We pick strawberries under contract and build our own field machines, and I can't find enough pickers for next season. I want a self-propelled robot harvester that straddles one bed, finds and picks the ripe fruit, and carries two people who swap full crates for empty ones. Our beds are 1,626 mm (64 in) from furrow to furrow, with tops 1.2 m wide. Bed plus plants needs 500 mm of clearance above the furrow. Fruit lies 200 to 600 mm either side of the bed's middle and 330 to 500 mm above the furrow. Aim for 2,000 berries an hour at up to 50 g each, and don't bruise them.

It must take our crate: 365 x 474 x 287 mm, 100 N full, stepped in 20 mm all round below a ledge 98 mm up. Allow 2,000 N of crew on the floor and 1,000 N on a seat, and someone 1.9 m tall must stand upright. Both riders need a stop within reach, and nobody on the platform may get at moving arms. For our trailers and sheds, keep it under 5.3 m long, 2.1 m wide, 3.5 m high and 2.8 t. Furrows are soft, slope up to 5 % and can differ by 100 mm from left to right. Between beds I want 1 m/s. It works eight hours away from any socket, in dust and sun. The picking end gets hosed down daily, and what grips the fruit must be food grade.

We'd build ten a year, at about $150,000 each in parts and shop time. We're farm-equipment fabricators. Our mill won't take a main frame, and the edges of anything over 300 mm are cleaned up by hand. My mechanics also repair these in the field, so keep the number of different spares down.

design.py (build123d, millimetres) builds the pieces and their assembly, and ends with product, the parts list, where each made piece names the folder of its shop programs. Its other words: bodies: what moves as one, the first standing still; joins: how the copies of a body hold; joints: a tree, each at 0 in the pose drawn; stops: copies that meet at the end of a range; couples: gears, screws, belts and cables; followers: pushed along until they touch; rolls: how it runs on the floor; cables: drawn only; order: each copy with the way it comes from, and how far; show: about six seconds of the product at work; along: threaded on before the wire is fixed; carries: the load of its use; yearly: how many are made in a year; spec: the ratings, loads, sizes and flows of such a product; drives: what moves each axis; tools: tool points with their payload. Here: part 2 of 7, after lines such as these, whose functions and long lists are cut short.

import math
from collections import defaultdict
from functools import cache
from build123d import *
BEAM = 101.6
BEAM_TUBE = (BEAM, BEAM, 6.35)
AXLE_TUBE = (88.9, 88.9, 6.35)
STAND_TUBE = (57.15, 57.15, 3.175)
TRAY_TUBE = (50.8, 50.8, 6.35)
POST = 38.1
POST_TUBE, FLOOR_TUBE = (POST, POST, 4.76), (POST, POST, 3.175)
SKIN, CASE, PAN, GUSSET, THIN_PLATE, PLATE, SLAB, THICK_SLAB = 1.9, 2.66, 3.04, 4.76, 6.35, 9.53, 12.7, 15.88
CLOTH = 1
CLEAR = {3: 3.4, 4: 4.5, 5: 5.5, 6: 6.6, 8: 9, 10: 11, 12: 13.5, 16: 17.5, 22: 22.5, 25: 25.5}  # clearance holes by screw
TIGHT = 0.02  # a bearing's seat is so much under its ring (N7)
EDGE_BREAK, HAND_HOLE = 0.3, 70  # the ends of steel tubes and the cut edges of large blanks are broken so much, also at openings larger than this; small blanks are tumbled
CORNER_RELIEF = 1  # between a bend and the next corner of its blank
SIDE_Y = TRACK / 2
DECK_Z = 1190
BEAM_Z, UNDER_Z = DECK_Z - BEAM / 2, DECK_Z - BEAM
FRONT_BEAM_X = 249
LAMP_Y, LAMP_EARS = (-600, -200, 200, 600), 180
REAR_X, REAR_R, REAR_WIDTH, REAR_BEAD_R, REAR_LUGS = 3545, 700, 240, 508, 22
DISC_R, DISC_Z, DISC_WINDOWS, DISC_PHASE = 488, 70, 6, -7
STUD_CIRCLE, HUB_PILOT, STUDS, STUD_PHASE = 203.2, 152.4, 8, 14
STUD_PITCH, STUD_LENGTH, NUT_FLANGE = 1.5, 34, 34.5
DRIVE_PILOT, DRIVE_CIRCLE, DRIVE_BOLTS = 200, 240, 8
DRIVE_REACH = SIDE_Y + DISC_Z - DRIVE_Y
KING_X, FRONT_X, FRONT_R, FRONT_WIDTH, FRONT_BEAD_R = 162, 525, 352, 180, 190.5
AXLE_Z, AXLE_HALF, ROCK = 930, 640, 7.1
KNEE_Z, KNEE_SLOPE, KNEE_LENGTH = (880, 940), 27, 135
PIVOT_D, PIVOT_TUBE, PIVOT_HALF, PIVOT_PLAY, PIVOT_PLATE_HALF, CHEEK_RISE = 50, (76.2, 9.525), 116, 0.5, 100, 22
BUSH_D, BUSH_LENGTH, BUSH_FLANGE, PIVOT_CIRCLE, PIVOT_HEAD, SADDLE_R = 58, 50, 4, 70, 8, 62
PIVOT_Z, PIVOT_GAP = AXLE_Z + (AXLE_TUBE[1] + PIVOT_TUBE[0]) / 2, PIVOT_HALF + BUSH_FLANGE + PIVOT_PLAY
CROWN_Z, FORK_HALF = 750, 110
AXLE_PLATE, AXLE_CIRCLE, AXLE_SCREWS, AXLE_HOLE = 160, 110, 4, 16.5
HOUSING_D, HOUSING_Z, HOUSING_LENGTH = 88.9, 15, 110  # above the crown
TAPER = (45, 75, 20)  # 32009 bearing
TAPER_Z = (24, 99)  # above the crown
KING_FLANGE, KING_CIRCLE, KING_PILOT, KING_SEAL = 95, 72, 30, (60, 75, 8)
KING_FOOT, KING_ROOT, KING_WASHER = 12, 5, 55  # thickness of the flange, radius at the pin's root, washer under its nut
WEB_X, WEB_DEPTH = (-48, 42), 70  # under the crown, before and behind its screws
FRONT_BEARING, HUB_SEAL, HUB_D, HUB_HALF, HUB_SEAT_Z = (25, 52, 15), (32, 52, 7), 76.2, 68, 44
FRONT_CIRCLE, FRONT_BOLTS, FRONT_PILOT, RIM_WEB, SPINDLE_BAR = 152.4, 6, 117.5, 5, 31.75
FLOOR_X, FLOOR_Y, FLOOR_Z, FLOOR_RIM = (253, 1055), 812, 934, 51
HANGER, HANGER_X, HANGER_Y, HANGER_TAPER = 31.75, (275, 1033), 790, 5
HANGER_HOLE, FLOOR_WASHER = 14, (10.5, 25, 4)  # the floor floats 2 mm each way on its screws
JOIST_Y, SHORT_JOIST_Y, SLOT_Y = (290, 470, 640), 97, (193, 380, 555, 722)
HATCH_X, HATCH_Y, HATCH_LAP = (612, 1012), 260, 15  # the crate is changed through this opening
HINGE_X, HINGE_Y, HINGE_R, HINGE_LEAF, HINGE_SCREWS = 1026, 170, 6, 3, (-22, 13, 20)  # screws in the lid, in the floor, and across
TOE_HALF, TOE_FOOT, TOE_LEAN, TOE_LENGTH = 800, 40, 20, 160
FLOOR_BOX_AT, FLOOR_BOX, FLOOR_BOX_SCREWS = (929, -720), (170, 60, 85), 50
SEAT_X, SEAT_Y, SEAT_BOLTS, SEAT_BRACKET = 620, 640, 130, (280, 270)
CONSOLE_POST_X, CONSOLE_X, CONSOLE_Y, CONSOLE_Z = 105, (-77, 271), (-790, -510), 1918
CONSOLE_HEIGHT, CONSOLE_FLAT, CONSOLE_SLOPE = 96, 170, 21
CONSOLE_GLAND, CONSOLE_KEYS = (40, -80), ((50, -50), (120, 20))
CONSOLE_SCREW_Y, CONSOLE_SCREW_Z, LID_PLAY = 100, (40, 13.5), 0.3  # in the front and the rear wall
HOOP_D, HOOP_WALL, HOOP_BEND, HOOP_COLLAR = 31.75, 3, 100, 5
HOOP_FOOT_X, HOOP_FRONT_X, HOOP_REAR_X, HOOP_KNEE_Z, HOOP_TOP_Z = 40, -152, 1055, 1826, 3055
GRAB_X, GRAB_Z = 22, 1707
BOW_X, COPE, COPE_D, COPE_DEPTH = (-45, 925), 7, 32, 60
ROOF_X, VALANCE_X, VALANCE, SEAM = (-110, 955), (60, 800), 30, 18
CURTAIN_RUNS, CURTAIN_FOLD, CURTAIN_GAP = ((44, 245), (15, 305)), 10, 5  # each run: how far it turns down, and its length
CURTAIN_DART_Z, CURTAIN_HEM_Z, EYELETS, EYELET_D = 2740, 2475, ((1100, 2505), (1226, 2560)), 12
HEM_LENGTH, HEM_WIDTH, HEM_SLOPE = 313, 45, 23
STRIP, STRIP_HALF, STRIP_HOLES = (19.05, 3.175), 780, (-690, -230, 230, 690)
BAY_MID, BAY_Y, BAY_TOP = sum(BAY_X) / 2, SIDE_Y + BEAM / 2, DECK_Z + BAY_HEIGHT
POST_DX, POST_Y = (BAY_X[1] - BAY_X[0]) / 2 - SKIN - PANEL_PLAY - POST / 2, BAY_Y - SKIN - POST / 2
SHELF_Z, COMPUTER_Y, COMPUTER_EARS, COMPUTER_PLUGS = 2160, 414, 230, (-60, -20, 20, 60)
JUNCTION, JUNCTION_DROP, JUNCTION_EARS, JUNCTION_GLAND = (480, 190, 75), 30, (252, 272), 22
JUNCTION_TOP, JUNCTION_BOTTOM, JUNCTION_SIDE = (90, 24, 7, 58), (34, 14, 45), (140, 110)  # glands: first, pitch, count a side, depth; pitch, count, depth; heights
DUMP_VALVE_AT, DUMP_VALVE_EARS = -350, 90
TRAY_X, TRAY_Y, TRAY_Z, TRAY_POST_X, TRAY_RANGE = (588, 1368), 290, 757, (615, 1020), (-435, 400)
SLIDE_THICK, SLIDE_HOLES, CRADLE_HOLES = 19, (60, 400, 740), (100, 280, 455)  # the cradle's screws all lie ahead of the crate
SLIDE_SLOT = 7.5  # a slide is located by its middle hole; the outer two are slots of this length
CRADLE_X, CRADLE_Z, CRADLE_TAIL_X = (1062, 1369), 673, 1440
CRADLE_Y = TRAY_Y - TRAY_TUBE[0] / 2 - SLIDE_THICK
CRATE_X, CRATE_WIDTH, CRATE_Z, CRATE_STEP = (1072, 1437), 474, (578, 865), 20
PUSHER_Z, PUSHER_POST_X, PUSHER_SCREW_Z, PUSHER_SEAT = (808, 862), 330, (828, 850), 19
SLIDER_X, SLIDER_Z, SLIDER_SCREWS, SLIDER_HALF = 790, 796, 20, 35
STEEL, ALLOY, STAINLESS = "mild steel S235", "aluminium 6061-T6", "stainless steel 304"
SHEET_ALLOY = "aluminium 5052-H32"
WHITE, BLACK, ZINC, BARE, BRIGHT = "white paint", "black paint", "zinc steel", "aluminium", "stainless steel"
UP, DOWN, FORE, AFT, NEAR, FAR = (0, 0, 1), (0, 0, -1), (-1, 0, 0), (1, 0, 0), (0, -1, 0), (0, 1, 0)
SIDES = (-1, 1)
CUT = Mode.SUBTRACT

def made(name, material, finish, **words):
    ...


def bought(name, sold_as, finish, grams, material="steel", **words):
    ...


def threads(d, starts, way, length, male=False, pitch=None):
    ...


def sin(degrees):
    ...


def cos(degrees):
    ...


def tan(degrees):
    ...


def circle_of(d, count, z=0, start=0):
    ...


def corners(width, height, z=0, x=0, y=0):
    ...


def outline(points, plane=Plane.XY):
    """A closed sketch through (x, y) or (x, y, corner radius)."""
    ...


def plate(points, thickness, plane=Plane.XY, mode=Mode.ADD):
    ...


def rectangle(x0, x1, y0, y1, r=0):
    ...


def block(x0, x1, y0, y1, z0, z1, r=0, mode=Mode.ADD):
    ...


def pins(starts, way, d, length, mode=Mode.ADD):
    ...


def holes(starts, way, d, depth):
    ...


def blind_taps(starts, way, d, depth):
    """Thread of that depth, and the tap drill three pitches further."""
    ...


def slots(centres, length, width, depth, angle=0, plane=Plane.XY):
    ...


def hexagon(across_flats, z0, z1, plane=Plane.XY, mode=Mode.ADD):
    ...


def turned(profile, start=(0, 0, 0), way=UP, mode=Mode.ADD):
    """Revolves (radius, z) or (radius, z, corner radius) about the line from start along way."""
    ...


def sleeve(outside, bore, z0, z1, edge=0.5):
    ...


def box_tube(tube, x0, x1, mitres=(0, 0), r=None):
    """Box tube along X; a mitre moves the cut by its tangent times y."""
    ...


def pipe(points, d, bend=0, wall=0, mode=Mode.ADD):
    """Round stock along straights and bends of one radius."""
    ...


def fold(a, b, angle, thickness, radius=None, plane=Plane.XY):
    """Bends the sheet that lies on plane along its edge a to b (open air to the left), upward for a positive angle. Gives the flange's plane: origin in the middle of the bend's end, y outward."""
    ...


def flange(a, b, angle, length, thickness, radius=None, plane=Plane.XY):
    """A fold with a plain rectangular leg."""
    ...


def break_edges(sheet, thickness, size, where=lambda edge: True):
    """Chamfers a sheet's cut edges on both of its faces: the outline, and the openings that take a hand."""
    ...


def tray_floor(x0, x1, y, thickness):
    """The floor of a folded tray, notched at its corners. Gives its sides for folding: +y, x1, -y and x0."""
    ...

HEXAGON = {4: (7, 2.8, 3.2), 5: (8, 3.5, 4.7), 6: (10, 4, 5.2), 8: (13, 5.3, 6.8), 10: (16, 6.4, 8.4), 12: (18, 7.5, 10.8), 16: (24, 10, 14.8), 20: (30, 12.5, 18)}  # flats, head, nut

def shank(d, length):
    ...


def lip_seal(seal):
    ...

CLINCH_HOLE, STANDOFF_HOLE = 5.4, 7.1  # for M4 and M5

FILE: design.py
@bought("Picking lamp", "sealed LED flood lamp 24 V 40 W", "black paint", 700, "aluminium")
def make_picking_lamp():
    with BuildPart() as lamp:
        plate([(-40, 0), (40, 0), (40, 58), (25, 58), (-40, 16)], 150, Plane((-75, 0, 0), FAR, AFT))
        block(-LAMP_EARS / 2 - 10, LAMP_EARS / 2 + 10, -15, 15, 0, 4, 5)
        holes([(k * LAMP_EARS / 2, 0, 0) for k in SIDES], UP, CLEAR[6], 4)
        for x in range(-60, 61, 20):
            block(x - 3, x + 3, 30, 40, 6, 58, mode=CUT)
    return lamp.part


@bought("Picking lamp lens", "sealed LED flood lamp 24 V 40 W", "white plastic", 40, "PC")
def make_picking_lamp_lens():
    with BuildPart() as lens:
        plate(rectangle(-70, 70, 5, 72, 6), 3, Plane((0, -40, 16), AFT, (0, -42, 65)))
    return lens.part


@bought("Vision computer", "fanless vision computer 24 V 60 W with EtherCAT master, Ethernet and RS-485", "dark grey paint", 2600, "aluminium")
def make_vision_computer():
    with BuildPart() as computer:
        block(-100, 100, -80, 80, 0, 62, 4)
        block(-COMPUTER_EARS / 2 - 10, COMPUTER_EARS / 2 + 10, -18, 18, 0, 4, 4)
        for x in range(-84, 85, 14):
            block(x - 4, x + 4, -80, 80, 48, 62, mode=CUT)
        pins([(x, -80, 24) for x in COMPUTER_PLUGS], NEAR, 16, 14)
        holes([(k * COMPUTER_EARS / 2, 0, 0) for k in SIDES], UP, CLEAR[4], 4)
    return computer.part


TOP_GLANDS = [JUNCTION_TOP[0] + k * JUNCTION_TOP[1] for k in range(JUNCTION_TOP[2])]
BOTTOM_GLANDS = [(k - (JUNCTION_BOTTOM[1] - 1) / 2) * JUNCTION_BOTTOM[0] for k in range(JUNCTION_BOTTOM[1])]


@bought("Junction box", "terminal box 480 x 190 x 75, IP66, with fused 48 V and 24 V terminals, two six-port EtherCAT junctions, Ethernet switch, 18 glands M16 and 14 glands M16 to M25", "light grey paint", 4800, "aluminium")
def make_junction_box():
    (width, height, depth), bottom = JUNCTION, -JUNCTION_DROP
    with BuildPart() as box:
        block(-width / 2, width / 2, bottom, bottom + height, 0, depth, 5)
        block(-JUNCTION_EARS[1] - 8, JUNCTION_EARS[1] + 8, -12, 12, 0, 4, 3)
        pins([(k * x, bottom + height, JUNCTION_TOP[3]) for x in TOP_GLANDS for k in SIDES], FAR, 19, JUNCTION_GLAND)
        pins([(x, bottom, JUNCTION_BOTTOM[2]) for x in BOTTOM_GLANDS], NEAR, 29, JUNCTION_GLAND)
        for k in SIDES:
            pins([(k * width / 2, up, JUNCTION_BOTTOM[2]) for up in JUNCTION_SIDE], (k, 0, 0), 19, JUNCTION_GLAND)
        holes([(k * x, 0, 0) for x in JUNCTION_EARS for k in SIDES], UP, CLEAR[4], 4)
    return box.part


DUMP_PORTS, DUMP_PORT_DROP = (-24, -8, 8, 24), 40


@bought("Dump valve", "filter regulator 6 bar with soft start, 24 V dump valve that vents when off, and four 6 mm outlets", BARE, 900, "aluminium")
def make_dump_valve():
    with BuildPart() as valve:
        block(-34, 34, -30, 40, 0, 62, 4)
        block(-DUMP_VALVE_EARS / 2 - 8, DUMP_VALVE_EARS / 2 + 8, -12, 12, 0, 4, 3)
        pins([(14, 40, 31)], FAR, 34, 45)
        block(-30, -8, 40, 70, 16, 46, 2)
        pins([(x, -30, JUNCTION_BOTTOM[2]) for x in DUMP_PORTS], NEAR, 12, DUMP_PORT_DROP - 30)
        pins([(0, -30, 20)], NEAR, 20, DUMP_PORT_DROP - 30)
        holes([(k * DUMP_VALVE_EARS / 2, 0, 0) for k in SIDES], UP, CLEAR[4], 4)
    return valve.part


# ---------------------------------------------------------------- wheels
WHEEL_DRIVE = "planetary wheel drive 100:1, 240 V 4 kW 1750 rpm motor, spring brake, encoder, taper bearings, cassette seal"


@bought("Wheel drive", WHEEL_DRIVE, "black paint", 52000, threads=threads(12, circle_of(DRIVE_CIRCLE, DRIVE_BOLTS, start=22.5), UP, 25))
def make_wheel_drive():
    with BuildPart() as drive:
        turned([(0, -390), (70, -390, 8), (70, -325), (88, -325, 6), (88, -40), (DRIVE_PILOT / 2 - 2, -30), (DRIVE_PILOT / 2, -10), (DRIVE_PILOT / 2, 0), (140, 0), (140, 25), (100, 25), (85, 60), (85, 118), (70, 118), (70, 260), (0, 260)])
        for z in range(-300, -60, 30):
            turned([(82, z), (89, z), (89, z + 14), (82, z + 14)], mode=CUT)
        holes(circle_of(DRIVE_CIRCLE, DRIVE_BOLTS, start=22.5), UP, 12, 25)
        pins([(-35, 0, -390), (35, 0, -390)], DOWN, 28, 18)
    return drive.part


@bought("Wheel drive hub", WHEEL_DRIVE, "black paint", 30000, threads=threads(16, circle_of(STUD_CIRCLE, STUDS, DRIVE_REACH + STUD_LENGTH, STUD_PHASE), DOWN, STUD_LENGTH, True, STUD_PITCH))
def make_wheel_drive_hub():
    face, pilot = DRIVE_REACH, HUB_PILOT / 2 - 0.1
    with BuildPart() as hub:
        turned([(70.05, 118.05), (108, 118.05, 6), (108, face - 24), (125, face - 24), (125, face), (pilot, face), (pilot, face + 30, 5), (48, face + 32), (44, face + 46, 5), (22, face + 46), (20, face + 40), (0, face + 40), (0, 260.05), (70.05, 260.05)])
        pins(circle_of(STUD_CIRCLE, STUDS, face, STUD_PHASE), UP, 16, STUD_LENGTH)
    return hub.part


@bought("Wheel nut", "flanged wheel nut M16 x 1.5, class 10, all-metal self-locking", ZINC, 55, threads=threads(16, [(0, 0, 0)], UP, 18, pitch=STUD_PITCH))
def make_wheel_nut():
    with BuildPart() as nut:
        turned([(0, 0), (NUT_FLANGE / 2, 0), (NUT_FLANGE / 2, 2.4), (11.5, 5), (11.5, 16), (10, 18), (0, 18)])
        hexagon(HEXAGON[16][0], 0, 15)
        holes([(0, 0, 0)], UP, 16, 18)
    return nut.part


@made("Wheel disc", STEEL, WHITE)
def make_wheel_disc(broken=EDGE_BREAK):
    """The nuts' seats and the face against the hub are masked, so that steel is clamped on steel."""
    with BuildPart() as disc:
        pins([(0, 0, 0)], UP, 2 * DISC_R - 0.4, SLAB)
        for k in range(DISC_WINDOWS):
            spoke = Plane.XY.rotated((0, 0, 360 * k / DISC_WINDOWS))
            plate([(195, -52, 32), (322, -98, 32), (322, 98, 32), (195, 52, 32)], SLAB, spoke, CUT)
            plate([(DISC_R + 20, -125), (DISC_R - 52, -106, 22), (DISC_R - 34, 0, 400), (DISC_R - 52, 106, 22), (DISC_R + 20, 125)], SLAB, spoke, CUT)
        holes([(0, 0, 0)], UP, HUB_PILOT + 0.4, SLAB)
        holes(circle_of(STUD_CIRCLE, STUDS, start=STUD_PHASE), UP, CLEAR[16], SLAB)
        break_edges(disc, SLAB, broken)
    return disc.part


def both_ways(half_profile):
    return half_profile + [(p[0], -p[1], *p[2:]) for p in reversed(half_profile)]


@bought("Rear rim", "steel rim W8 x 40", "#cbbfa6 paint", 36000, STEEL)
def make_rear_rim():
    r = REAR_BEAD_R
    outside = [(DISC_R + 5, 60), (DISC_R + 5, 80), (r, 84), (r, 102), (r + 20, 102), (r + 25, 112)]
    inside = [(r + 21, 114), (r + 17, 107), (r - 5, 107), (r - 5, 88), (DISC_R, 84)]
    with BuildPart() as rim:
        turned(both_ways(outside + inside))
    return rim.part


@bought("Rear tyre", "lugged row-crop tyre 210/95 R40", "#4a4540 rubber", 58000, "rubber")
def make_rear_tyre():
    r, half, base = REAR_BEAD_R, REAR_WIDTH / 2, REAR_R - 28
    wall = [(base - 22, 78, 30), (r + 70, half - 20, 40), (r + 22, 85), (r - 1.5, 85), (r - 1.5, 102), (r + 20, 102), (r + 30, half - 9), (r + 85, half + 2, 120), (base, half - 12, 36)]
    with BuildPart() as tyre:
        turned(wall + [(p[0], -p[1], *p[2:]) for p in reversed(wall)])
        with BuildPart(mode=Mode.PRIVATE) as lug:
            plate([(-62, -12), (-30, -12), (52, 85), (64, half), (26, half), (16, 92)], 80, Plane.YZ.offset(REAR_R - 76))
            plate([(base - 44, half - 14), (base - 16, half - 36), (base - 10, -20), (REAR_R + 2, -20), (REAR_R + 2, 55), (REAR_R - 12, half - 4), (base - 42, half - 2)], 160, Plane.XZ.offset(-80), Mode.INTERSECT)
            Cylinder(REAR_R, 2 * REAR_WIDTH, rotation=(0, 0, 180), mode=Mode.INTERSECT)
        with PolarLocations(0, REAR_LUGS):
            add(lug.part)
        with PolarLocations(0, REAR_LUGS, 180 / REAR_LUGS):
            add(mirror(lug.part, Plane.XY, mode=Mode.PRIVATE))
    return tyre.part


FRONT_WHEEL = "implement wheel 6.70-15 on 15 x 5, 6 cone seats on 152.4, pilot 117.5"
SEAT_CONE = [(7, -4), (7 + 5 * tan(30), 1)]  # 60 degrees, from the face of the wheel's web


@bought("Front rim", FRONT_WHEEL, "#ddd8c0 paint", 8500)
def make_front_rim():
    r = FRONT_BEAD_R
    with BuildPart() as rim:
        turned(both_ways([(r - 16, 30), (r, 42), (r, 64), (r + 14, 64), (r + 18, 73), (r + 15, 75), (r + 11, 68), (r - 4, 68), (r - 4, 44), (r - 20, 32)]))
        turned([(FRONT_PILOT / 2, PLATE), (104, PLATE), (128, 40), (150, 40), (r - 19, 18), (r - 19, 25), (152, 40 + RIM_WEB), (126, 40 + RIM_WEB), (102, PLATE + RIM_WEB), (FRONT_PILOT / 2, PLATE + RIM_WEB)])
        for spot in circle_of(FRONT_CIRCLE, FRONT_BOLTS, PLATE + RIM_WEB):
            turned([(0, -RIM_WEB), (SEAT_CONE[0][0], -RIM_WEB), *SEAT_CONE, (0, 1)], spot, mode=CUT)
        pins([(138 * cos(45), 138 * sin(45), 42)], UP, 12, 26)  # valve
    return rim.part


@bought("Front tyre", FRONT_WHEEL, "#5a5148 rubber", 11000, "rubber")
def make_front_tyre():
    r, half = FRONT_BEAD_R, FRONT_WIDTH / 2
    with BuildPart() as tyre:
        turned(both_ways([(FRONT_R - 20, 55, 35), (r + 65, half - 12, 50), (r + 16, 48), (r, 48), (r, 64), (r + 14, 64), (r + 24, 74), (r + 72, half + 3, 90), (FRONT_R, half - 14, 42)]))
        for z in (-42, -14, 14, 42):
            turned([(FRONT_R - 8, z - 3), (FRONT_R + 1, z - 5), (FRONT_R + 1, z + 5), (FRONT_R - 8, z + 3)], mode=CUT)
    return tyre.part


@bought("Wheel bolt", "wheel bolt M12 x 1.5 with 60 degree cone", ZINC, 40, threads=threads(12, [(0, 0, -18)], UP, 14, True, 1.5))
def make_wheel_bolt():
    with BuildPart() as bolt:
        turned([(0, -18), (5.4, -18), (6, -17.4), (6, -4), *SEAT_CONE, (0, 1)])
        hexagon(19, 1, 10)
    return bolt.part


@made("Front hub", STEEL, WHITE)
def make_front_hub(stock=0):
    r, seat = HUB_D / 2, (FRONT_BEARING[1] - TIGHT) / 2
    with BuildPart() as hub:
        turned(both_ways([(seat - 3, HUB_SEAT_Z), (seat - stock / 2, HUB_SEAT_Z), (seat - stock / 2, HUB_HALF - 1 - stock / 2), (seat + 1, HUB_HALF), (r - 1, HUB_HALF), (r, HUB_HALF - 1)]))
    return hub.part


@made("Hub pilot", STEEL, WHITE)
def make_hub_pilot():
    with BuildPart() as ring:
        pins([(0, 0, 0)], UP, FRONT_PILOT - 0.5, THIN_PLATE)
        holes([(0, 0, 0)], UP, HUB_D + 0.3, THIN_PLATE)
    return ring.part


@bought("Hub seal", "lip seal 32 x 52 x 7 NBR", "black rubber", 15, "rubber NBR")
def make_hub_seal():
    return lip_seal(HUB_SEAL)


@made("Hub flange", STEEL, WHITE)
def make_hub_flange():
    with BuildPart() as ring:
        pins([(0, 0, 0)], UP, FRONT_CIRCLE + 40, SLAB)
        holes([(0, 0, 0)], UP, HUB_D + 0.4, SLAB)
        holes(circle_of(FRONT_CIRCLE, FRONT_BOLTS), UP, 12, SLAB)
    return ring.part


@made("Wheel spindle", "steel C45", ZINC)
def make_wheel_spindle():
    r, end = FRONT_BEARING[0] / 2, FORK_HALF - 0.5
    with BuildPart() as spindle:
        turned([(0, -end), (r - 1, -end), (r, 1 - end), (r, -HUB_SEAT_Z), (SPINDLE_BAR / 2, -HUB_SEAT_Z), (SPINDLE_BAR / 2, HUB_SEAT_Z), (r, HUB_SEAT_Z), (r, end - 1), (r - 1, end), (0, end)])
        blind_taps([(0, 0, end)], DOWN, 16, 30)
        blind_taps([(0, 0, -end)], UP, 16, 30)
    return spindle.part


@made("Wheel spacer", STEEL, ZINC)
def make_wheel_spacer():
    with BuildPart() as spacer:
        sleeve(HUB_SEAL[0], FRONT_BEARING[0] + 0.2, 0, FORK_HALF - HUB_SEAT_Z - FRONT_BEARING[2])
    return spacer.part


# ---------------------------------------------------------------- front axle and castors
HANGER_HALF, HANGER_TOP = PIVOT_GAP + THICK_SLAB, UNDER_Z - PIVOT_Z
BEAM_FACE = FRONT_BEAM_X - BEAM / 2 - KING_X
ROCK_STOP = (PIVOT_PLATE_HALF + SLAB) * tan(ROCK) - PIVOT_TUBE[0] / 2 / cos(ROCK)


@made("Pivot plate", STEEL, WHITE)
def make_pivot_plate():
    half = PIVOT_PLATE_HALF
    with BuildPart() as hanger:
        plate([(-half, HANGER_TOP), (-half, -28), (-40, -52, 20), (40, -52, 20), (half, -28), (half, HANGER_TOP)], THICK_SLAB)
        holes([(0, 0, 0)], UP, PIVOT_D, THICK_SLAB)
        holes(circle_of(PIVOT_CIRCLE, 2), UP, 8, THICK_SLAB)
    return hanger.part


@made("Pivot cheek", STEEL, WHITE)
def make_pivot_cheek():
    """It is welded under and before the front beam, and its lower edge stops the rocking axle"""
    half, top = HANGER_HALF, HANGER_TOP
    with BuildPart() as cheek:
        plate([(-half, ROCK_STOP), (half, ROCK_STOP), (half, top), (BEAM_FACE, top), (BEAM_FACE, top + CHEEK_RISE), (-half, top + CHEEK_RISE)], SLAB)
    return cheek.part


@made("Pivot lid", STEEL, WHITE)
def make_pivot_lid():
    """Closes the cheeks to a box, against the yaw of a wheel that is held up"""
    half = PIVOT_PLATE_HALF + SLAB / 2
    with BuildPart() as lid:
        plate(rectangle(-HANGER_HALF, BEAM_FACE, -half, half), PLATE)
    return lid.part


@made("Axle beam", STEEL, WHITE)
def make_axle_beam():
    with BuildPart() as beam:
        box_tube(AXLE_TUBE, -AXLE_HALF, AXLE_HALF)
    return beam.part


@made("Pivot saddle", STEEL, WHITE)
def make_pivot_saddle():
    foot = AXLE_Z - PIVOT_Z - 28
    with BuildPart() as saddle:
        plate([(-90, foot, 8), (90, foot, 8), (90, -40, 20), (SADDLE_R, 0), (-SADDLE_R, 0), (-90, -40, 20)], SLAB)
        pins([(0, 0, 0)], UP, 2 * SADDLE_R, SLAB)
        holes([(0, 0, 0)], UP, PIVOT_TUBE[0] + 0.4, SLAB)
    return saddle.part


@made("Pivot tube", STEEL, WHITE)
def make_pivot_tube():
    r, seat, floor = PIVOT_TUBE[0] / 2, BUSH_D / 2, PIVOT_HALF - BUSH_LENGTH - 1
    with BuildPart() as tube:
        turned(both_ways([(r - PIVOT_TUBE[1], floor), (seat, floor), (seat, PIVOT_HALF), (r, PIVOT_HALF)]))
    return tube.part


@made("Pivot bush", "phosphor bronze", "bronze")
def make_pivot_bush():
    r, bore, end = BUSH_D / 2 + 0.04, PIVOT_D / 2 + 0.06, -BUSH_LENGTH  # pressing it in closes the bore to size
    with BuildPart() as bush:
        turned([(bore + 0.5, end), (r - 0.8, end), (r, end + 0.8), (r, 0), (36, 0), (36, BUSH_FLANGE), (bore + 0.8, BUSH_FLANGE), (bore, BUSH_FLANGE - 0.8), (bore, end + 0.5)])
    return bush.part


GREASE_WAY = ((PIVOT_D / 2, 0, PIVOT_HALF - BUSH_LENGTH - 5 - HANGER_HALF), FORE, 4, PIVOT_D / 2)  # opens between the two bushes


@made("Pivot pin", "alloy steel 42CrMo4", "blackened steel")
def make_pivot_pin():
    r, rim, grip = PIVOT_D / 2 - 0.04, PIVOT_CIRCLE / 2 + 8, 2 * HANGER_HALF + 3
    with BuildPart() as pin:
        turned([(0, PIVOT_HEAD), (rim - 1, PIVOT_HEAD), (rim, PIVOT_HEAD - 1), (rim, 0), (r, 0), (r, 1.5 - grip), (r - 1.5, -grip), (0, -grip)])
        holes(circle_of(PIVOT_CIRCLE, 2), UP, CLEAR[8], PIVOT_HEAD)
        holes([(0, 0, PIVOT_HEAD)], DOWN, 10, 10)
        turned([(0, PIVOT_HEAD), (4.25, PIVOT_HEAD), (4.25, GREASE_WAY[0][2] - 4), (0.1, GREASE_WAY[0][2] - 6.5), (0, GREASE_WAY[0][2] - 6.5)], mode=CUT)
        holes([GREASE_WAY[0]], *GREASE_WAY[1:])
    return pin.part


@bought("Grease nipple", "grease nipple M10 x 1.5 to DIN 71412", ZINC, 7, threads=threads(10, [(0, 0, -6.5)], UP, 6.5, True))
def make_grease_nipple():
    with BuildPart() as nipple:
        turned([(0, 10), (2, 10), (3.25, 8), (2.2, 5.5), (2.2, 0), *shank(10, 6.5)])
        hexagon(11, 0, 3)
    return nipple.part


@made("Thrust washer", STEEL, ZINC)
def make_thrust_washer():
    with BuildPart() as washer:
        pins([(0, 0, 0)], UP, KING_WASHER, GUSSET)
        holes([(0, 0, 0)], UP, 20.5, GUSSET)
    return washer.part


@made("Axle cheek", STEEL, WHITE)
def make_axle_cheek(broken=EDGE_BREAK):
    top, bottom, low = AXLE_Z + AXLE_TUBE[1] / 2 - 10, AXLE_Z - AXLE_TUBE[1] / 2 + 10, CROWN_Z + HOUSING_Z + 4
    with BuildPart() as cheek:
        plate([(-330, top, 10), (-330, bottom, 10), (-250, bottom, 30), (-50, low, 20), (25, low, 10), (25, low + 95, 10), (-190, top, 30)], PLATE)
        break_edges(cheek, PLATE, broken)
    return cheek.part


@made("Knee plate", STEEL, WHITE)
def make_knee_plate():
    """Two of them close a pair of cheeks to a box, against the twist of the trailing wheel"""
    with BuildPart() as knee:
        plate(rectangle(0, KNEE_LENGTH, -AXLE_TUBE[0] / 2, AXLE_TUBE[0] / 2), THIN_PLATE)
    return knee.part


@made("Kingpin housing", STEEL, WHITE)
def make_kingpin_housing(stock=0):
    r, seat, z0, z1 = HOUSING_D / 2, (TAPER[1] - TIGHT) / 2, HOUSING_Z, HOUSING_Z + HOUSING_LENGTH
    lower, upper, bore, lead = TAPER_Z[0] + TAPER[2], TAPER_Z[1], seat - stock / 2, 0.8 + stock / 2
    with BuildPart() as housing:
        turned([(seat + 0.8, z0), (r - 1, z0), (r, z0 + 1), (r, z1 - 1), (r - 1, z1), (seat + 0.8, z1), (bore, z1 - lead), (bore, upper), (seat - 4, upper), (seat - 4, lower), (bore, lower), (bore, z0 + lead)])
    return housing.part


KING_TOP = TAPER_Z[1] + TAPER[2]
KING_SCREWS = [p for p in circle_of(KING_CIRCLE, 8) if abs(p[1]) > 1]  # none under the webs


@made("Kingpin", "alloy steel 42CrMo4", "blackened steel")
def make_kingpin():
    """It bears the moment of the castor's trail, and runs into its flange with one wide radius"""
    r, pilot, rim, neck = TAPER[0] / 2, KING_PILOT / 2 - 0.1, KING_FLANGE / 2, KING_TOP - 1
    with BuildPart() as pin:
        turned([(0, -10), (pilot - 1, -10), (pilot, -9), (pilot, 0), (rim, 0), (rim, KING_FOOT - 1), (rim - 1, KING_FOOT), (r, KING_FOOT, KING_ROOT),
                (r, neck - 1), (r - 1, neck), (10, neck), (10, neck + 31), (8, neck + 33), (0, neck + 33)])
        holes(KING_SCREWS, UP, 12, KING_FOOT)
    return pin.part


@made("Kingpin ring", "stainless steel 303", BRIGHT)
def make_kingpin_ring():
    """The lower bearing's shoulder and the seal's land; its chamfer clears the radius at the pin's root"""
    bore, r, height = TAPER[0] / 2 + 0.03, KING_SEAL[0] / 2, TAPER_Z[0] - KING_FOOT
    with BuildPart() as ring:
        turned([(bore + KING_ROOT, 0), (r - 0.3, 0), (r, 0.3), (r, height - 1.5), (r - 0.8, height), (bore + 0.3, height), (bore, height - 0.3), (bore, KING_ROOT)])
    return ring.part


TAPER_BEARING = "taper roller bearing 32009, 45 x 75 x 20"


@bought("Taper cone", TAPER_BEARING, "steel", 230)
def make_taper_cone():
    with BuildPart() as cone:
        turned([(TAPER[0] / 2, 0.8), (TAPER[0] / 2 + 0.8, 0), (30, 0), (35, 4.5), (31, TAPER[2] - 1), (TAPER[0] / 2, TAPER[2] - 1)])
    return cone.part


@bought("Taper cup", TAPER_BEARING, "steel", 110)
def make_taper_cup():
    with BuildPart() as cup:
        turned([(35.02, 4.5), (TAPER[1] / 2, 4.5), (TAPER[1] / 2, TAPER[2] - 0.8), (TAPER[1] / 2 - 0.8, TAPER[2]), (31.02, TAPER[2]), (31.02, TAPER[2] - 1)])
    return cup.part


@bought("Kingpin seal", "lip seal 60 x 75 x 8 NBR", "black rubber", 30, "rubber NBR")
def make_kingpin_seal():
    return lip_seal(KING_SEAL)

@bought("Dust cap", "rubber dust cap for a 75 bore", "black rubber", 50, "rubber NBR")
def make_dust_cap():
    r = TAPER[1] / 2 + 0.4
    with BuildPart() as cap:
        turned([(r - 3, -5.5), (r - 1, -5.5), (r, -4.5), (r, 0), (r + 3, 0), (r + 3, 2), (r - 5, 9), (r - 11, 32, 10), (0, 34), (0, 31.5), (r - 13, 29.5, 8), (r - 7, 8), (r - 3, 2)])
    return cap.part


CROWN_X = (114 - KING_X, 268 - KING_X)


@made("Fork crown", STEEL, WHITE)
def make_fork_crown():
    with BuildPart() as top:
        plate(rectangle(*CROWN_X, -FORK_HALF, FORK_HALF), THICK_SLAB)
        holes([(0, 0, 0)], UP, KING_PILOT, THICK_SLAB)
        holes(KING_SCREWS, UP, CLEAR[12], THICK_SLAB)
    return top.part


FORK_NOSE_X, FORK_NOSE_Z = 99, (619, 709)


@made("Fork leg", STEEL, WHITE)
def make_fork_leg(broken=EDGE_BREAK):
    points = [(CROWN_X[0] + KING_X + 6, CROWN_Z + 5, 5), (FORK_NOSE_X - 4, FORK_NOSE_Z[1], 5), (FORK_NOSE_X - 4, FORK_NOSE_Z[0] - 4, 5), (520, 255, 70), (620, 350, 70), (CROWN_X[1] + KING_X + 4, CROWN_Z + 5, 5)]
    with BuildPart() as leg:
        plate([(x - FRONT_X, z - FRONT_R, r) for x, z, r in points], SLAB)
        holes([(0, 0, 0)], UP, AXLE_HOLE, SLAB)
        holes(circle_of(AXLE_CIRCLE, AXLE_SCREWS, start=45), UP, 8, SLAB)
        break_edges(leg, SLAB, broken)
    return leg.part


@made("Axle plate", STEEL, ZINC)
def make_axle_plate():
    """Doubles the fork's leg under the head of the spindle's bolt."""
    with BuildPart() as disc:
        pins([(0, 0, 0)], UP, AXLE_PLATE, THIN_PLATE)
        holes([(0, 0, 0)], UP, CLEAR[16], THIN_PLATE)
        holes(circle_of(AXLE_CIRCLE, AXLE_SCREWS, start=45), UP, CLEAR[8], THIN_PLATE)
    return disc.part


@made("Fork front", STEEL, WHITE)
def make_fork_front():
    with BuildPart() as front:
        plate(rectangle(-FORK_HALF, FORK_HALF, 0, FORK_NOSE_Z[1] - FORK_NOSE_Z[0]), PLATE)
    return front.part


@made("Fork web", STEEL, WHITE)
def make_fork_web():
    with BuildPart() as web:
        plate(rectangle(-FORK_HALF, FORK_HALF, -WEB_DEPTH, 0), PLATE)
    return web.part


@made("Tow loop", STEEL, WHITE)
def make_tow_loop():
    with BuildPart() as loop:
        plate([(0, -80), (0, 80), (-127, 62, 45), (-127, -62, 45)], SLAB)
        plate([(-20, -56, 8), (-20, 56, 8), (-107, 44, 26), (-107, -44, 26)], SLAB, mode=CUT)
    return loop.part


# ---------------------------------------------------------------- floor and tray slide
FLOOR_MID = sum(FLOOR_X) / 2
FLOOR_BOX_HOLES = [(FLOOR_BOX_AT[0] + k * FLOOR_BOX_SCREWS, FLOOR_BOX_AT[1]) for k in SIDES]
HINGE_ROW = [j * HINGE_Y + k * HINGE_SCREWS[2] for j in SIDES for k in SIDES]
HEADER_X = HATCH_X[0] - 1 - POST / 2


@made("Floor pan", STEEL, BLACK)
def make_floor_pan(broken=EDGE_BREAK):
    x, y, rim = (FLOOR_X[1] - FLOOR_X[0]) / 2 - 2 * PAN, FLOOR_Y - 2 * PAN, FLOOR_RIM - 2 * PAN
    grid = [(50 * i, row) for i in range(-6, 7) for row in [0] + [j * row for j in SIDES for row in SLOT_Y]]
    with BuildPart() as pan:
        for a, b in tray_floor(-x, x, y, PAN):
            flange(a, b, -90, rim, PAN)
        slots([p for p in grid if abs(p[1]) > HATCH_Y or p[0] + FLOOR_MID < HEADER_X], 105, 22, PAN, 90)
        block(HATCH_X[0] - FLOOR_MID, HATCH_X[1] - FLOOR_MID, -HATCH_Y, HATCH_Y, 0, PAN, 10, CUT)
        holes([(x - FLOOR_MID, k * HANGER_Y, 0) for x in HANGER_X for k in SIDES], UP, HANGER_HOLE, PAN)
        holes([(x - FLOOR_MID, y, 0) for x, y in FLOOR_BOX_HOLES + [(HINGE_X + HINGE_SCREWS[1], y) for y in HINGE_ROW]], UP, CLEAR[4], PAN)
        break_edges(pan, PAN, broken)
    return pan.part


@bought("Floor washer", "thick washer M10 to DIN 7349", ZINC, 13)
def make_floor_washer():
    with BuildPart() as washer:
        turned(rectangle(FLOOR_WASHER[0] / 2, FLOOR_WASHER[1] / 2, 0, FLOOR_WASHER[2]))
    return washer.part


JOIST_Z = FLOOR_Z - PAN - POST / 2
JOIST_HALF = (FLOOR_X[1] - FLOOR_X[0]) / 2 - PAN - POST - 0.5
FLOOR_BEARER_DX = JOIST_HALF + POST / 2
TRAY_TOP = TRAY_Z + TRAY_TUBE[1] / 2


@made("Floor bearer", STEEL, BLACK)
def make_floor_bearer():
    with BuildPart() as bearer:
        box_tube(POST_TUBE, -HANGER_Y - 15, HANGER_Y + 15)
        holes([(k * HANGER_Y, 0, POST / 2) for k in SIDES], DOWN, HANGER_HOLE + 1, POST)  # the hangers' screws go through both walls
        holes([(y, FLOOR_MID + FLOOR_BEARER_DX - HINGE_X - HINGE_SCREWS[1], POST / 2) for y in HINGE_ROW], DOWN, 4, POST_TUBE[2] + 1)
    return bearer.part


@made("Floor joist", STEEL, BLACK)
def make_floor_joist():
    with BuildPart() as joist:
        box_tube(FLOOR_TUBE, -JOIST_HALF, JOIST_HALF)
    return joist.part


@made("Short joist", STEEL, BLACK)
def make_short_joist():
    with BuildPart() as joist:
        box_tube(FLOOR_TUBE, -JOIST_HALF, HEADER_X - POST / 2 - FLOOR_MID)
    return joist.part


SENSOR_Y, SENSOR_SCREWS, SENSOR_SEAT = -180, 22, 14  # the hatch's lock
SENSOR_HALF, SENSOR_Z, SENSOR_DEEP = 60, (-22, 16), 20
KEY_OFFSET, KEY_TONGUE, KEY_SCREWS, KEY_PLAY = 45, (12, 2, 26), 11, 2  # from the lock's middle; width, thickness and length
KEY_AT = (HEADER_X + (POST + SENSOR_DEEP) / 2, SENSOR_Y + KEY_OFFSET)


@made("Hatch header", STEEL, BLACK)
def make_hatch_header():
    with BuildPart() as header:
        box_tube(POST_TUBE, POST / 2 - TRAY_Y, TRAY_Y - POST / 2)
        holes([(SENSOR_Y + k * SENSOR_SCREWS, -POST / 2, 0) for k in SIDES], FAR, 4, POST_TUBE[2])
    return header.part


HATCH_LENGTH, HINGE_Z = HINGE_X - HATCH_X[0] + HATCH_LAP, FLOOR_Z + GUSSET + HINGE_R
BULKHEAD_X = BAY_MID - POST_DX - POST / 2 - PAN
HATCH_OPEN = round(math.degrees(math.atan(HINGE_R / HATCH_LENGTH) + math.acos((HINGE_X - BULKHEAD_X) / math.hypot(HATCH_LENGTH, HINGE_R))), 2)  # past upright, against the bulkhead


@made("Hatch lid", SHEET_ALLOY, BLACK)
def make_hatch_lid(broken=EDGE_BREAK):
    with BuildPart() as lid:
        plate(rectangle(-HATCH_LENGTH, -HINGE_R - 1, -HATCH_Y - HATCH_LAP, HATCH_Y + HATCH_LAP, 10), GUSSET)
        slots([(55 - HATCH_LENGTH, 0)], 105, 25, GUSSET, 90)
        holes([(HINGE_SCREWS[0], y, 0) for y in HINGE_ROW] + [(KEY_AT[0] - HINGE_X, KEY_AT[1] + k * KEY_SCREWS, 0) for k in SIDES], UP, 4, GUSSET)
        break_edges(lid, GUSSET, broken)
    return lid.part


HATCH_HINGE = "torque hinge 4 N m, stainless, 60 wide"


@bought("Hatch hinge", HATCH_HINGE, BRIGHT, 70, "stainless steel")
def make_hatch_hinge():
    floor = -HINGE_R - GUSSET
    with BuildPart() as leaf:
        block(HINGE_R, HINGE_SCREWS[1] + 8, -30, 30, floor, floor + HINGE_LEAF, 2)
        block(-2, HINGE_R + 2, -12, 12, floor, 0)
        pins([(0, -12, 0)], FAR, 2 * HINGE_R, 24)
        pins([(0, -30, 0)], FAR, HINGE_R, 60)
        holes([(HINGE_SCREWS[1], k * HINGE_SCREWS[2], floor) for k in SIDES], UP, CLEAR[4], HINGE_LEAF)
    return leaf.part


@bought("Hatch hinge leaf", HATCH_HINGE, BRIGHT, 70, "stainless steel")
def make_hatch_hinge_leaf():
    with BuildPart() as leaf:
        block(HINGE_SCREWS[0] - 9, -1, -30, 30, -HINGE_R, HINGE_LEAF - HINGE_R)
        pins([(0, -30, 0)], FAR, 2 * HINGE_R, 60)
        block(-HINGE_R - 3, HINGE_R, -12.2, 12.2, -HINGE_R, HINGE_R, mode=CUT)
        holes([(0, -30, 0)], FAR, HINGE_R + 0.04, 60)
        holes([(HINGE_SCREWS[0], k * HINGE_SCREWS[2], -HINGE_R) for k in SIDES], UP, CLEAR[4], HINGE_LEAF)
    return leaf.part


@bought("Hatch switch", "guard-locking safety switch 24 V, IP67, holds 1000 N: locked by a spring and released by its coil, with two contacts each for key and lock, and a hand release", "#f0c814 plastic", 250, "PBT")
def make_hatch_switch():
    (low, high), (width, thick, length) = SENSOR_Z, KEY_TONGUE
    with BuildPart() as switch:
        block(-SENSOR_HALF, SENSOR_HALF, low, high, 0, SENSOR_DEEP, 3)
        pins([(-KEY_OFFSET, low, SENSOR_DEEP / 2)], NEAR, 14, 10)
        block(KEY_OFFSET - width / 2 - KEY_PLAY, KEY_OFFSET + width / 2 + KEY_PLAY, high - length, high, (SENSOR_DEEP - thick) / 2 - KEY_PLAY, (SENSOR_DEEP + thick) / 2 + KEY_PLAY, mode=CUT)
        holes([(k * SENSOR_SCREWS, 0, 0) for k in SIDES], UP, CLEAR[4], SENSOR_DEEP)
        holes([(k * SENSOR_SCREWS, 0, SENSOR_SEAT) for k in SIDES], UP, 8, SENSOR_DEEP)
    return switch.part


@bought("Hatch key", "angled key for a guard-locking switch, stainless", BRIGHT, 12, "stainless steel")
def make_hatch_key():
    width, thick, length = KEY_TONGUE
    with BuildPart() as key:
        block(-KEY_SCREWS - 5, KEY_SCREWS + 5, -7, 7, 0, thick, 3)
        plate([(-width / 2, 0), (width / 2, 0), (width / 2, length, 3), (-width / 2, length, 3)], thick, Plane.XZ.offset(-thick / 2))
        plate(rectangle(-3, 3, length - 11, length - 4), thick, Plane.XZ.offset(-thick / 2), CUT)  # the lock's bolt falls in here
        holes([(k * KEY_SCREWS, 0, 0) for k in SIDES], UP, CLEAR[4], thick)
    return key.part


@bought("Floor box", "terminal box IP66 with three glands", "white plastic", 400, "PC", threads=threads(4, [(k * FLOOR_BOX_SCREWS, 0, 0) for k in SIDES], UP, 9))
def make_floor_box():
    length, width, height = FLOOR_BOX
    with BuildPart() as box:
        block(-length / 2, length / 2, -width / 2, width / 2, 0, height - 15, 6)
        block(-length / 2 - 1, length / 2 + 1, -width / 2 - 1, width / 2 + 1, height - 15, height, 7)
        pins([(-length / 2, k * 14, 55) for k in SIDES], FORE, 19, 18)
        pins([(length / 2, 14, 50)], AFT, 27, 18)
        holes([(k * FLOOR_BOX_SCREWS, 0, 0) for k in SIDES], UP, 4, 9)
    return box.part


@made("Toe board", STEEL, BLACK)
def make_toe_board(broken=EDGE_BREAK):
    """Shuts the gap between the floor and the bay beam, over the running tray"""
    with BuildPart() as board:
        plate(rectangle(-TOE_FOOT, 0, -TOE_HALF, TOE_HALF), PAN)
        flange((0, TOE_HALF), (0, -TOE_HALF), TOE_LEAN, TOE_LENGTH, PAN)
        break_edges(board, PAN, broken)
    return board.part


@made("Tray post", STEEL, BLACK)
def make_tray_post():
    with BuildPart() as post:
        box_tube(POST_TUBE, 0, JOIST_Z - POST / 2 - TRAY_TOP)
        holes([(z - TRAY_TOP, POST / 2, 0) for z in PUSHER_SCREW_Z], NEAR, 4, POST_TUBE[2])
    return post.part


@made("Tray beam", STEEL, BLACK)
def make_tray_beam():
    with BuildPart() as beam:
        box_tube(TRAY_TUBE, 0, TRAY_X[1] - TRAY_X[0])
        holes([(x, TRAY_TUBE[0] / 2, 0) for x in SLIDE_HOLES], NEAR, 5, TRAY_TUBE[2])
    return beam.part


TRAY_SLIDE = "two-way ball slide 780 long, 450 travel each way, stainless"
SLIDE_LENGTH = TRAY_X[1] - TRAY_X[0]


@bought("Tray slide", TRAY_SLIDE, BRIGHT, 1300)
def make_tray_slide():
    with BuildPart() as channel:
        plate([(-24, 0), (24, 0), (24, 16), (17, 16), (17, 14), (21, 14), (21, 3), (-21, 3), (-21, 14), (-17, 14), (-17, 16), (-24, 16)], SLIDE_LENGTH, Plane.YZ)
        holes([(SLIDE_HOLES[1], 0, 0)], UP, CLEAR[5], 3)
        slots([(x, 0) for x in SLIDE_HOLES[::2]], SLIDE_SLOT, CLEAR[5], 3)
    return channel.part


@bought("Tray runner", TRAY_SLIDE, BRIGHT, 1100, threads=threads(5, [(x, 0, SLIDE_THICK) for x in CRADLE_HOLES], DOWN, 9))
def make_tray_runner():
    with BuildPart() as runner:
        plate([(-20.9, 9), (20.9, 9), (20.9, 13.9), (16.9, 13.9), (16.9, SLIDE_THICK), (-16.9, SLIDE_THICK), (-16.9, 13.9), (-20.9, 13.9)], SLIDE_LENGTH, Plane.YZ)
        plate(rectangle(-20.9, -14, 3.1, 9), SLIDE_LENGTH, Plane.YZ)
        plate(rectangle(14, 20.9, 3.1, 9), SLIDE_LENGTH, Plane.YZ)
        holes([(x, 0, 9) for x in CRADLE_HOLES], UP, 5, 10)
        holes([(x, 0, 9) for x in SLIDE_HOLES], UP, 11, 10)
    return runner.part


@made("Crate cradle", STAINLESS, BRIGHT)
def make_crate_cradle(broken=EDGE_BREAK):
    """The crate hangs by its waist in the window, which holds it all round; the wings reach forward along the slides."""
    x0, x1, y, gap = CRADLE_X[0] + 2 * PAN, CRADLE_X[1], CRADLE_Y - 2 * PAN, CRATE_WIDTH / 2 - CRATE_STEP + 2
    middle, lift = (x0 + x1) / 2, CRADLE_Z + 2 * PAN
    wing = [(x0, 0), (x1, 0), (x1, TRAY_TOP - 2 - lift, 5), (TRAY_X[0] + 60, TRAY_TOP - 2 - lift, 5), (TRAY_X[0] + 60, TRAY_Z - 22 - lift, 5), (775, TRAY_Z - 22 - lift), (947, 3), (x0, 3)]
    with BuildPart() as cradle:
        plate(both_ways([(x0, y), (x1, y), (x1, y - 4), (CRADLE_TAIL_X, y - 4, 12)]), PAN)
        plate(rectangle(CRATE_X[0] + CRATE_STEP - 2, CRATE_X[1] - CRATE_STEP + 2, -gap, gap, 8), PAN, mode=CUT)
        plate([(p[0] - middle, *p[1:]) for p in wing], PAN, fold((x0, y), (x1, y), 90, PAN))
        plate([(middle - p[0], *p[1:]) for p in wing], PAN, fold((x1, -y), (x0, -y), 90, PAN))
        flange((x0, -y), (x0, y), 90, 60, PAN)
        holes([(TRAY_X[0] + x, -CRADLE_Y, TRAY_Z - CRADLE_Z) for x in CRADLE_HOLES], FAR, CLEAR[5], 2 * CRADLE_Y)
        plate(rectangle(SLIDER_X - SLIDER_HALF, SLIDER_X + SLIDER_HALF, TRAY_Z - CRADLE_Z - 10, SLIDER_Z + 9 - CRADLE_Z, 5), PAN, Plane.XZ.offset(-CRADLE_Y))  # ear for the drive
        holes([(SLIDER_X + k * SLIDER_SCREWS, CRADLE_Y, SLIDER_Z - CRADLE_Z) for k in SIDES], NEAR, CLEAR[5], PAN)
        break_edges(cradle, PAN, broken, lambda rim: abs(rim.center().X - x0) > 2 * PAN + 1)
    return cradle.part


TRAY_ACTUATOR = "rodless belt actuator 48 V 150 N 200 mm/s, 835 stroke, with driver, brake and limit switches"
PUSHER_Y = (CRADLE_Y, TRAY_Y - POST / 2)
PUSHER_X = (SLIDER_X + TRAY_RANGE[0] - SLIDER_HALF - 25, SLIDER_X + TRAY_RANGE[1] + SLIDER_HALF + 25)
PUSHER_HOLES = [(x, PUSHER_Y[1] - PUSHER_SEAT, z) for x in (PUSHER_POST_X, *TRAY_POST_X) for z in PUSHER_SCREW_Z]
PUSHER_MOTOR = (PUSHER_X[0] - 30, PUSHER_Y[1] - 140, sum(PUSHER_Z) / 2)


def slider_tongue(play):
    y, z = sum(PUSHER_Y) / 2, PUSHER_Z[0]
    return [(y + k * (half + play), z + up) for k in SIDES for half, up in [(3, -1), (3, 4 - play), (8, 4 - play), (8, 12 + play)][::-k]]


@bought("Tray actuator", TRAY_ACTUATOR, BARE, 3400, "aluminium")
def make_tray_actuator():
    (x0, x1), (y0, y1) = PUSHER_X, PUSHER_Y
    with BuildPart() as case:
        block(x0 - 60, x1, y0, y1, *PUSHER_Z)
        pins([PUSHER_MOTOR], FAR, 50, y0 - PUSHER_MOTOR[1])
        plate(slider_tongue(0.04), x1 - x0 - 50, Plane.YZ.offset(x0 + 25), CUT)
        holes(PUSHER_HOLES, FAR, CLEAR[4], PUSHER_SEAT)
        holes(PUSHER_HOLES, NEAR, 8, PUSHER_SEAT)
    return case.part


@bought("Tray slider", TRAY_ACTUATOR, BARE, 200, "aluminium", threads=threads(5, [(SLIDER_X + k * SLIDER_SCREWS, CRADLE_Y, SLIDER_Z) for k in SIDES], FAR, 12))
def make_tray_slider():
    with BuildPart() as slider:
        block(SLIDER_X - SLIDER_HALF, SLIDER_X + SLIDER_HALF, PUSHER_Y[0], PUSHER_Y[1] - 2, SLIDER_Z - 10, PUSHER_Z[0] - 1)
        plate(slider_tongue(0), 2 * SLIDER_HALF, Plane.YZ.offset(SLIDER_X - SLIDER_HALF))
        holes([(SLIDER_X + k * SLIDER_SCREWS, CRADLE_Y, SLIDER_Z) for k in SIDES], FAR, 5, 12)
    return slider.part


@bought("Crate", "nesting harvest crate 365 x 474 x 287", "#f5cf12 plastic", 1500, "HDPE")
def make_crate():
    x, y, top, bottom = (CRATE_X[1] - CRATE_X[0]) / 2, CRATE_WIDTH / 2, CRATE_Z[1] - CRADLE_Z - PAN, CRATE_Z[0] - CRADLE_Z - PAN
    step, wall = CRATE_STEP, 3
    with BuildPart() as crate:
        block(-x, x, -y, y, 0, top, 14)
        block(step - x, x - step, step - y, y - step, bottom, 0, 10)
        block(wall - x, x - wall, wall - y, y - wall, wall, top, 11, CUT)
        block(step + wall - x, x - step - wall, step + wall - y, y - step - wall, bottom + wall, wall, 7, CUT)
        for z0, z1 in ((top - 62, top - 26), (top - 160, top - 96)):
            plate(rectangle(55 - x, x - 55, z0, z1, 8), 2 * y, Plane.XZ.offset(-y), CUT)
            plate(rectangle(70 - y, y - 70, z0, z1, 8), 2 * x, Plane.YZ.offset(-x), CUT)
        slots([(38 * k, bottom / 2) for k in range(-3, 4)], 60, 9, 2 * y, 90, Plane.XZ.offset(-y))
        slots([(38 * k, bottom / 2) for k in range(-4, 5)], 60, 9, 2 * x, 90, Plane.YZ.offset(-x))
    return crate.part


# ---------------------------------------------------------------- handrails and canopy
HOOP_FOOT_Z = UNDER_Z + BEAM_TUBE[2] + HOOP_COLLAR
HOOP_PATH = [(HOOP_FOOT_X, 0, HOOP_FOOT_Z), (HOOP_FOOT_X, 0, DECK_Z + 20), (HOOP_FRONT_X, 0, HOOP_KNEE_Z), (HOOP_FRONT_X, 0, HOOP_TOP_Z), (HOOP_REAR_X, 0, HOOP_TOP_Z), (HOOP_REAR_X, 0, HOOP_FOOT_Z)]
HOOP_SLANT = (Vector(HOOP_PATH[2]) - Vector(HOOP_PATH[1])).normalized()
GRAB_END = Vector(HOOP_PATH[1]) + HOOP_SLANT * ((GRAB_Z - HOOP_PATH[1][2]) / HOOP_SLANT.Z)
GRAB_PATH = [(GRAB_X, 0, HOOP_TOP_Z - COPE), (GRAB_X, 0, GRAB_Z), (GRAB_END.X + COPE + 4, 0, GRAB_Z)]
GRAB_COPES = [((GRAB_X - COPE_DEPTH / 2, 0, HOOP_TOP_Z), AFT), (GRAB_END - HOOP_SLANT * COPE_DEPTH / 2, HOOP_SLANT)]
BOW_COPES = [((k * SIDE_Y, -COPE_DEPTH / 2, 0), FAR) for k in SIDES]
CANOPY_Z = HOOP_TOP_Z + HOOP_D / 2


@made("Side hoop", STAINLESS, BRIGHT)
def make_side_hoop():
    with BuildPart() as hoop:
        pipe(HOOP_PATH, HOOP_D, HOOP_BEND, HOOP_WALL)
    return hoop.part


@made("Hoop foot", STAINLESS, BRIGHT)
def make_hoop_foot():
    r, plug = HOOP_D / 2 - 0.2, HOOP_D / 2 - HOOP_WALL - 0.15
    with BuildPart() as foot:
        turned([(0, -HOOP_COLLAR), (r - 1, -HOOP_COLLAR), (r, 1 - HOOP_COLLAR), (r, 0), (plug, 0), (plug, 14), (plug - 1, 15), (0, 15)])
        holes([(0, 0, -HOOP_COLLAR)], UP, 10, 20)
    return foot.part


@made("Grab rail", STAINLESS, BRIGHT)
def make_grab_rail():
    with BuildPart() as rail:
        pipe(GRAB_PATH, HOOP_D, HOOP_BEND, HOOP_WALL)
        for start, way in GRAB_COPES:
            holes([start], way, COPE_D, COPE_DEPTH)
    return rail.part


@made("Canopy bow", STAINLESS, BRIGHT)
def make_canopy_bow():
    with BuildPart() as bow:
        pipe([(COPE - SIDE_Y, 0, 0), (SIDE_Y - COPE, 0, 0)], HOOP_D, wall=HOOP_WALL)
        for start, way in BOW_COPES:
            holes([start], way, COPE_D, COPE_DEPTH)
        holes([(x, 0, HOOP_D / 2) for x in STRIP_HOLES], DOWN, CLEAR[4], HOOP_D)
    return bow.part


@made("Canopy roof", "fabric", "#1d1f26 fabric")
def make_canopy_roof():
    (x0, x1), (v0, v1), y, relief = ROOF_X, VALANCE_X, SIDE_Y, 4
    edge = [(x0, y + 12), (v0 - relief, y + 12), (v0 - relief, y - relief), (v0, y - relief), (v0, y), (v1, y), (v1, y - relief), (v1 + relief, y - relief), (x1, y - relief)]
    with BuildPart() as roof:
        plate(edge + [(x, -y) for x, y in reversed(edge)], CLOTH)
        flange((v0, y), (v1, y), -90, VALANCE, CLOTH, HOOP_D / 2)
        flange((v1, -y), (v0, -y), -90, VALANCE, CLOTH, HOOP_D / 2)
        flange((x0, -y - 12), (x0, y + 12), 60, 25, CLOTH, 20)
        holes([(x, y, 0) for x in BOW_X for y in STRIP_HOLES], UP, CLEAR[4], CLOTH)
    return roof.part


CURTAIN_AT = Vector(ROOF_X[1], 0, CANOPY_Z + CLOTH)
CURTAIN_HALF, CURTAIN_X = SIDE_Y + 2, HOOP_REAR_X + HOOP_D / 2 + CURTAIN_GAP
FLAP_Y = CURTAIN_HALF + CURTAIN_FOLD


@made("Canopy curtain", "fabric", "#2a2f3c fabric")
def make_canopy_curtain():
    """One flat panel, with a dart in each side flap; it lies over the hoops' corners, and the wind holds it out. Drawn with straight folds"""
    half, (first, second) = CURTAIN_HALF, CURTAIN_RUNS
    with BuildPart() as curtain:
        plate(rectangle(-SEAM, 0, -half, half), CLOTH)
        upper = flange((0, half), (0, -half), -first[0], first[1], CLOTH, HOOP_BEND + HOOP_D / 2 + CLOTH)
        lower = flange((-half, first[1]), (half, first[1]), -second[0], second[1], CLOTH, 2 * CURTAIN_FOLD, upper)
        for k in SIDES:
            for run, span, tips in ((upper, (70, first[1]), [CURTAIN_DART_Z]), (lower, (0, second[1]), [CURTAIN_DART_Z - 3, CURTAIN_HEM_Z])):
                flap, reach = fold(*[(-k * half, y) for y in span[::k]], -90, CLOTH, CURTAIN_FOLD, run), k * (span[1] - span[0]) / 2
                corners_below = [tuple(flap.to_local_coords(Vector(CURTAIN_X, k * FLAP_Y, z) - CURTAIN_AT))[:2] for z in tips]
                plate([(reach, 0), (-reach, 0), *corners_below], CLOTH, flap)
            holes([Vector(x, k * FLAP_Y, z) - CURTAIN_AT for x, z in EYELETS], (0, k, 0), EYELET_D, CLOTH)
    return curtain.part


@made("Curtain hem", "fabric", "#1d1f26 fabric")
def make_curtain_hem():
    """Sewn along the lower edge of a side flap, which it doubles under the eyelets."""
    tip, fall = (HEM_LENGTH * cos(HEM_SLOPE), HEM_LENGTH * sin(HEM_SLOPE)), sum(angle for angle, _ in CURTAIN_RUNS)
    end = HEM_WIDTH / sin(fall + HEM_SLOPE)
    with BuildPart() as hem:
        plate([(0, 0), tip, (tip[0] - end * cos(fall), tip[1] + end * sin(fall)), (0, HEM_WIDTH / cos(HEM_SLOPE))], CLOTH)
        holes([(x - CURTAIN_X, z - CURTAIN_HEM_Z, 0) for x, z in EYELETS], UP, EYELET_D, CLOTH)
    return hem.part


@bought("Eyelet", "brass tarpaulin eyelet 12", "brass", 3, "brass")
def make_eyelet():
    r, grip = EYELET_D / 2, 2 * CLOTH
    with BuildPart() as eyelet:
        turned([(r - 0.6, -1), (r + 0.4, -1), (r + 0.4, 0), (r, 0), (r, grip), (r + 5, grip), (r + 3, grip + 1.5), (r - 0.6, grip + 1.5)])
    return eyelet.part


# ---------------------------------------------------------------- seats and console
SEAT = "folding low-back seat, grey vinyl"
SEAT_BACK = Plane((215, 0, 140), FAR, (cos(15), 0, -sin(15)))


def seam(points, inset, plane, depth):
    """A seam of a seat's cover, so far inside that outline."""
    with BuildSketch(plane) as band:
        add(outline(points))
        offset(amount=-inset)
        offset(amount=-3, mode=CUT)
    extrude(band.sketch, depth, dir=plane.z_dir, mode=CUT)


@bought("Seat cushion", SEAT, "#c4c4c6 plastic", 2600, "vinyl on foam", threads=threads(6, corners(SEAT_BOLTS, SEAT_BOLTS), UP, 16))
def make_seat_cushion():
    side = [(-165, 0, 40), (205, 0, 26), (205, 85, 26), (-20, 96, 300), (-225, 118, 45)]
    with BuildPart() as cushion:
        plate(side, 400, Plane.XZ.offset(-200))
        fillet(cushion.faces().filter_by(Axis.Y).edges(), 22)
        plate([(-120, 130), (-95, 88, 30), (95, 88, 30), (120, 130)], 470, Plane.YZ.offset(-240), CUT)
        for k in SIDES:
            seam(side, 20, Plane.XZ.offset(k * 200), -k * 2)
        holes(corners(SEAT_BOLTS, SEAT_BOLTS), UP, 6, 16)
    return cushion.part


@bought("Seat back", SEAT, "#c4c4c6 plastic", 2300, "vinyl on foam")
def make_seat_back():
    front = [(-200, 0, 40), (200, 0, 40), (200, 200, 200), (165, 355, 70), (-165, 355, 70), (-200, 200, 200)]
    with BuildPart() as back:
        plate(front, 95, SEAT_BACK.offset(-95))
        fillet(back.faces().filter_by(GeomType.PLANE).sort_by(SortBy.AREA)[-2:].edges(), 28)
        plate([(-115, -100), (-95, -72, 25), (95, -72, 25), (115, -100)], 400, Plane(SEAT_BACK.origin - SEAT_BACK.y_dir * 10, NEAR, SEAT_BACK.y_dir), CUT)
        for depth in (22, 76):
            seam(front, -0.5, SEAT_BACK.offset(-depth), 3)
    return back.part


@bought("Seat hinge", SEAT, "light grey paint", 250, "aluminium")
def make_seat_hinge():
    screws = [(115, 33), (175, 42), (190, 95), (200, 185), (214, 280)]
    with BuildPart() as hinge:
        plate([(90, 25, 8), (200, 22, 8), (212, 100), (232, 300, 10), (200, 305, 10), (168, 110), (150, 62)], 4)
        pins([(190, 95, 0)], UP, 40, 4)
        for z, way in ((0, UP), (4, DOWN)):  # sunk heads of its screws and pivot
            holes([(*p, z) for p in screws], way, 11, 1)
    return hinge.part


@made("Console post", STEEL, WHITE)
def make_console_post():
    with BuildPart() as post:
        box_tube(STAND_TUBE, 0, CONSOLE_Z - THIN_PLATE - UNDER_Z - 10)
    return post.part


@made("Console base", STEEL, WHITE)
def make_console_base():
    with BuildPart() as base:
        plate(rectangle(90, 320, -125, 105, 20), THIN_PLATE)
    return base.part


CONSOLE_LENGTH, CONSOLE_HALF = CONSOLE_X[1] - CONSOLE_X[0], (CONSOLE_Y[1] - CONSOLE_Y[0]) / 2
CONSOLE_SLANT = (CONSOLE_LENGTH + LID_PLAY - SKIN - CONSOLE_FLAT) / cos(CONSOLE_SLOPE)


def console_screws(end, x, drop=0):
    return [(x, k * CONSOLE_SCREW_Y, CONSOLE_SCREW_Z[end] - drop) for k in SIDES]


@made("Console tray", STEEL, WHITE)
def make_console_tray(broken=EDGE_BREAK):
    x0, x1, y, wall = 3 * SKIN, CONSOLE_LENGTH - 2 * SKIN, CONSOLE_HALF - 2 * SKIN, CONSOLE_HEIGHT - 3 * SKIN
    middle, half = (x0 + x1) / 2, (x1 - x0) / 2 - CORNER_RELIEF
    low = wall - (middle + half - CONSOLE_FLAT) * tan(CONSOLE_SLOPE)
    side = [(-half, 0), (half, 0), (half, low), (CONSOLE_FLAT - middle, wall), (-half, wall)]
    with BuildPart() as tray:
        far, rear, near, front = tray_floor(x0, x1, y, SKIN)
        plate(side, SKIN, fold(*far, 90, SKIN))
        plate([(-x, z) for x, z in side], SKIN, fold(*near, 90, SKIN))
        flange(*front, 90, 60, SKIN)
        flange(*rear, 90, 18, SKIN)
        holes(console_screws(0, SKIN) + console_screws(1, CONSOLE_LENGTH - SKIN), AFT, CLINCH_HOLE, SKIN)
        holes([(*CONSOLE_GLAND, 0)], UP, CLEAR[25], SKIN)
        break_edges(tray, SKIN, broken)
    return tray.part
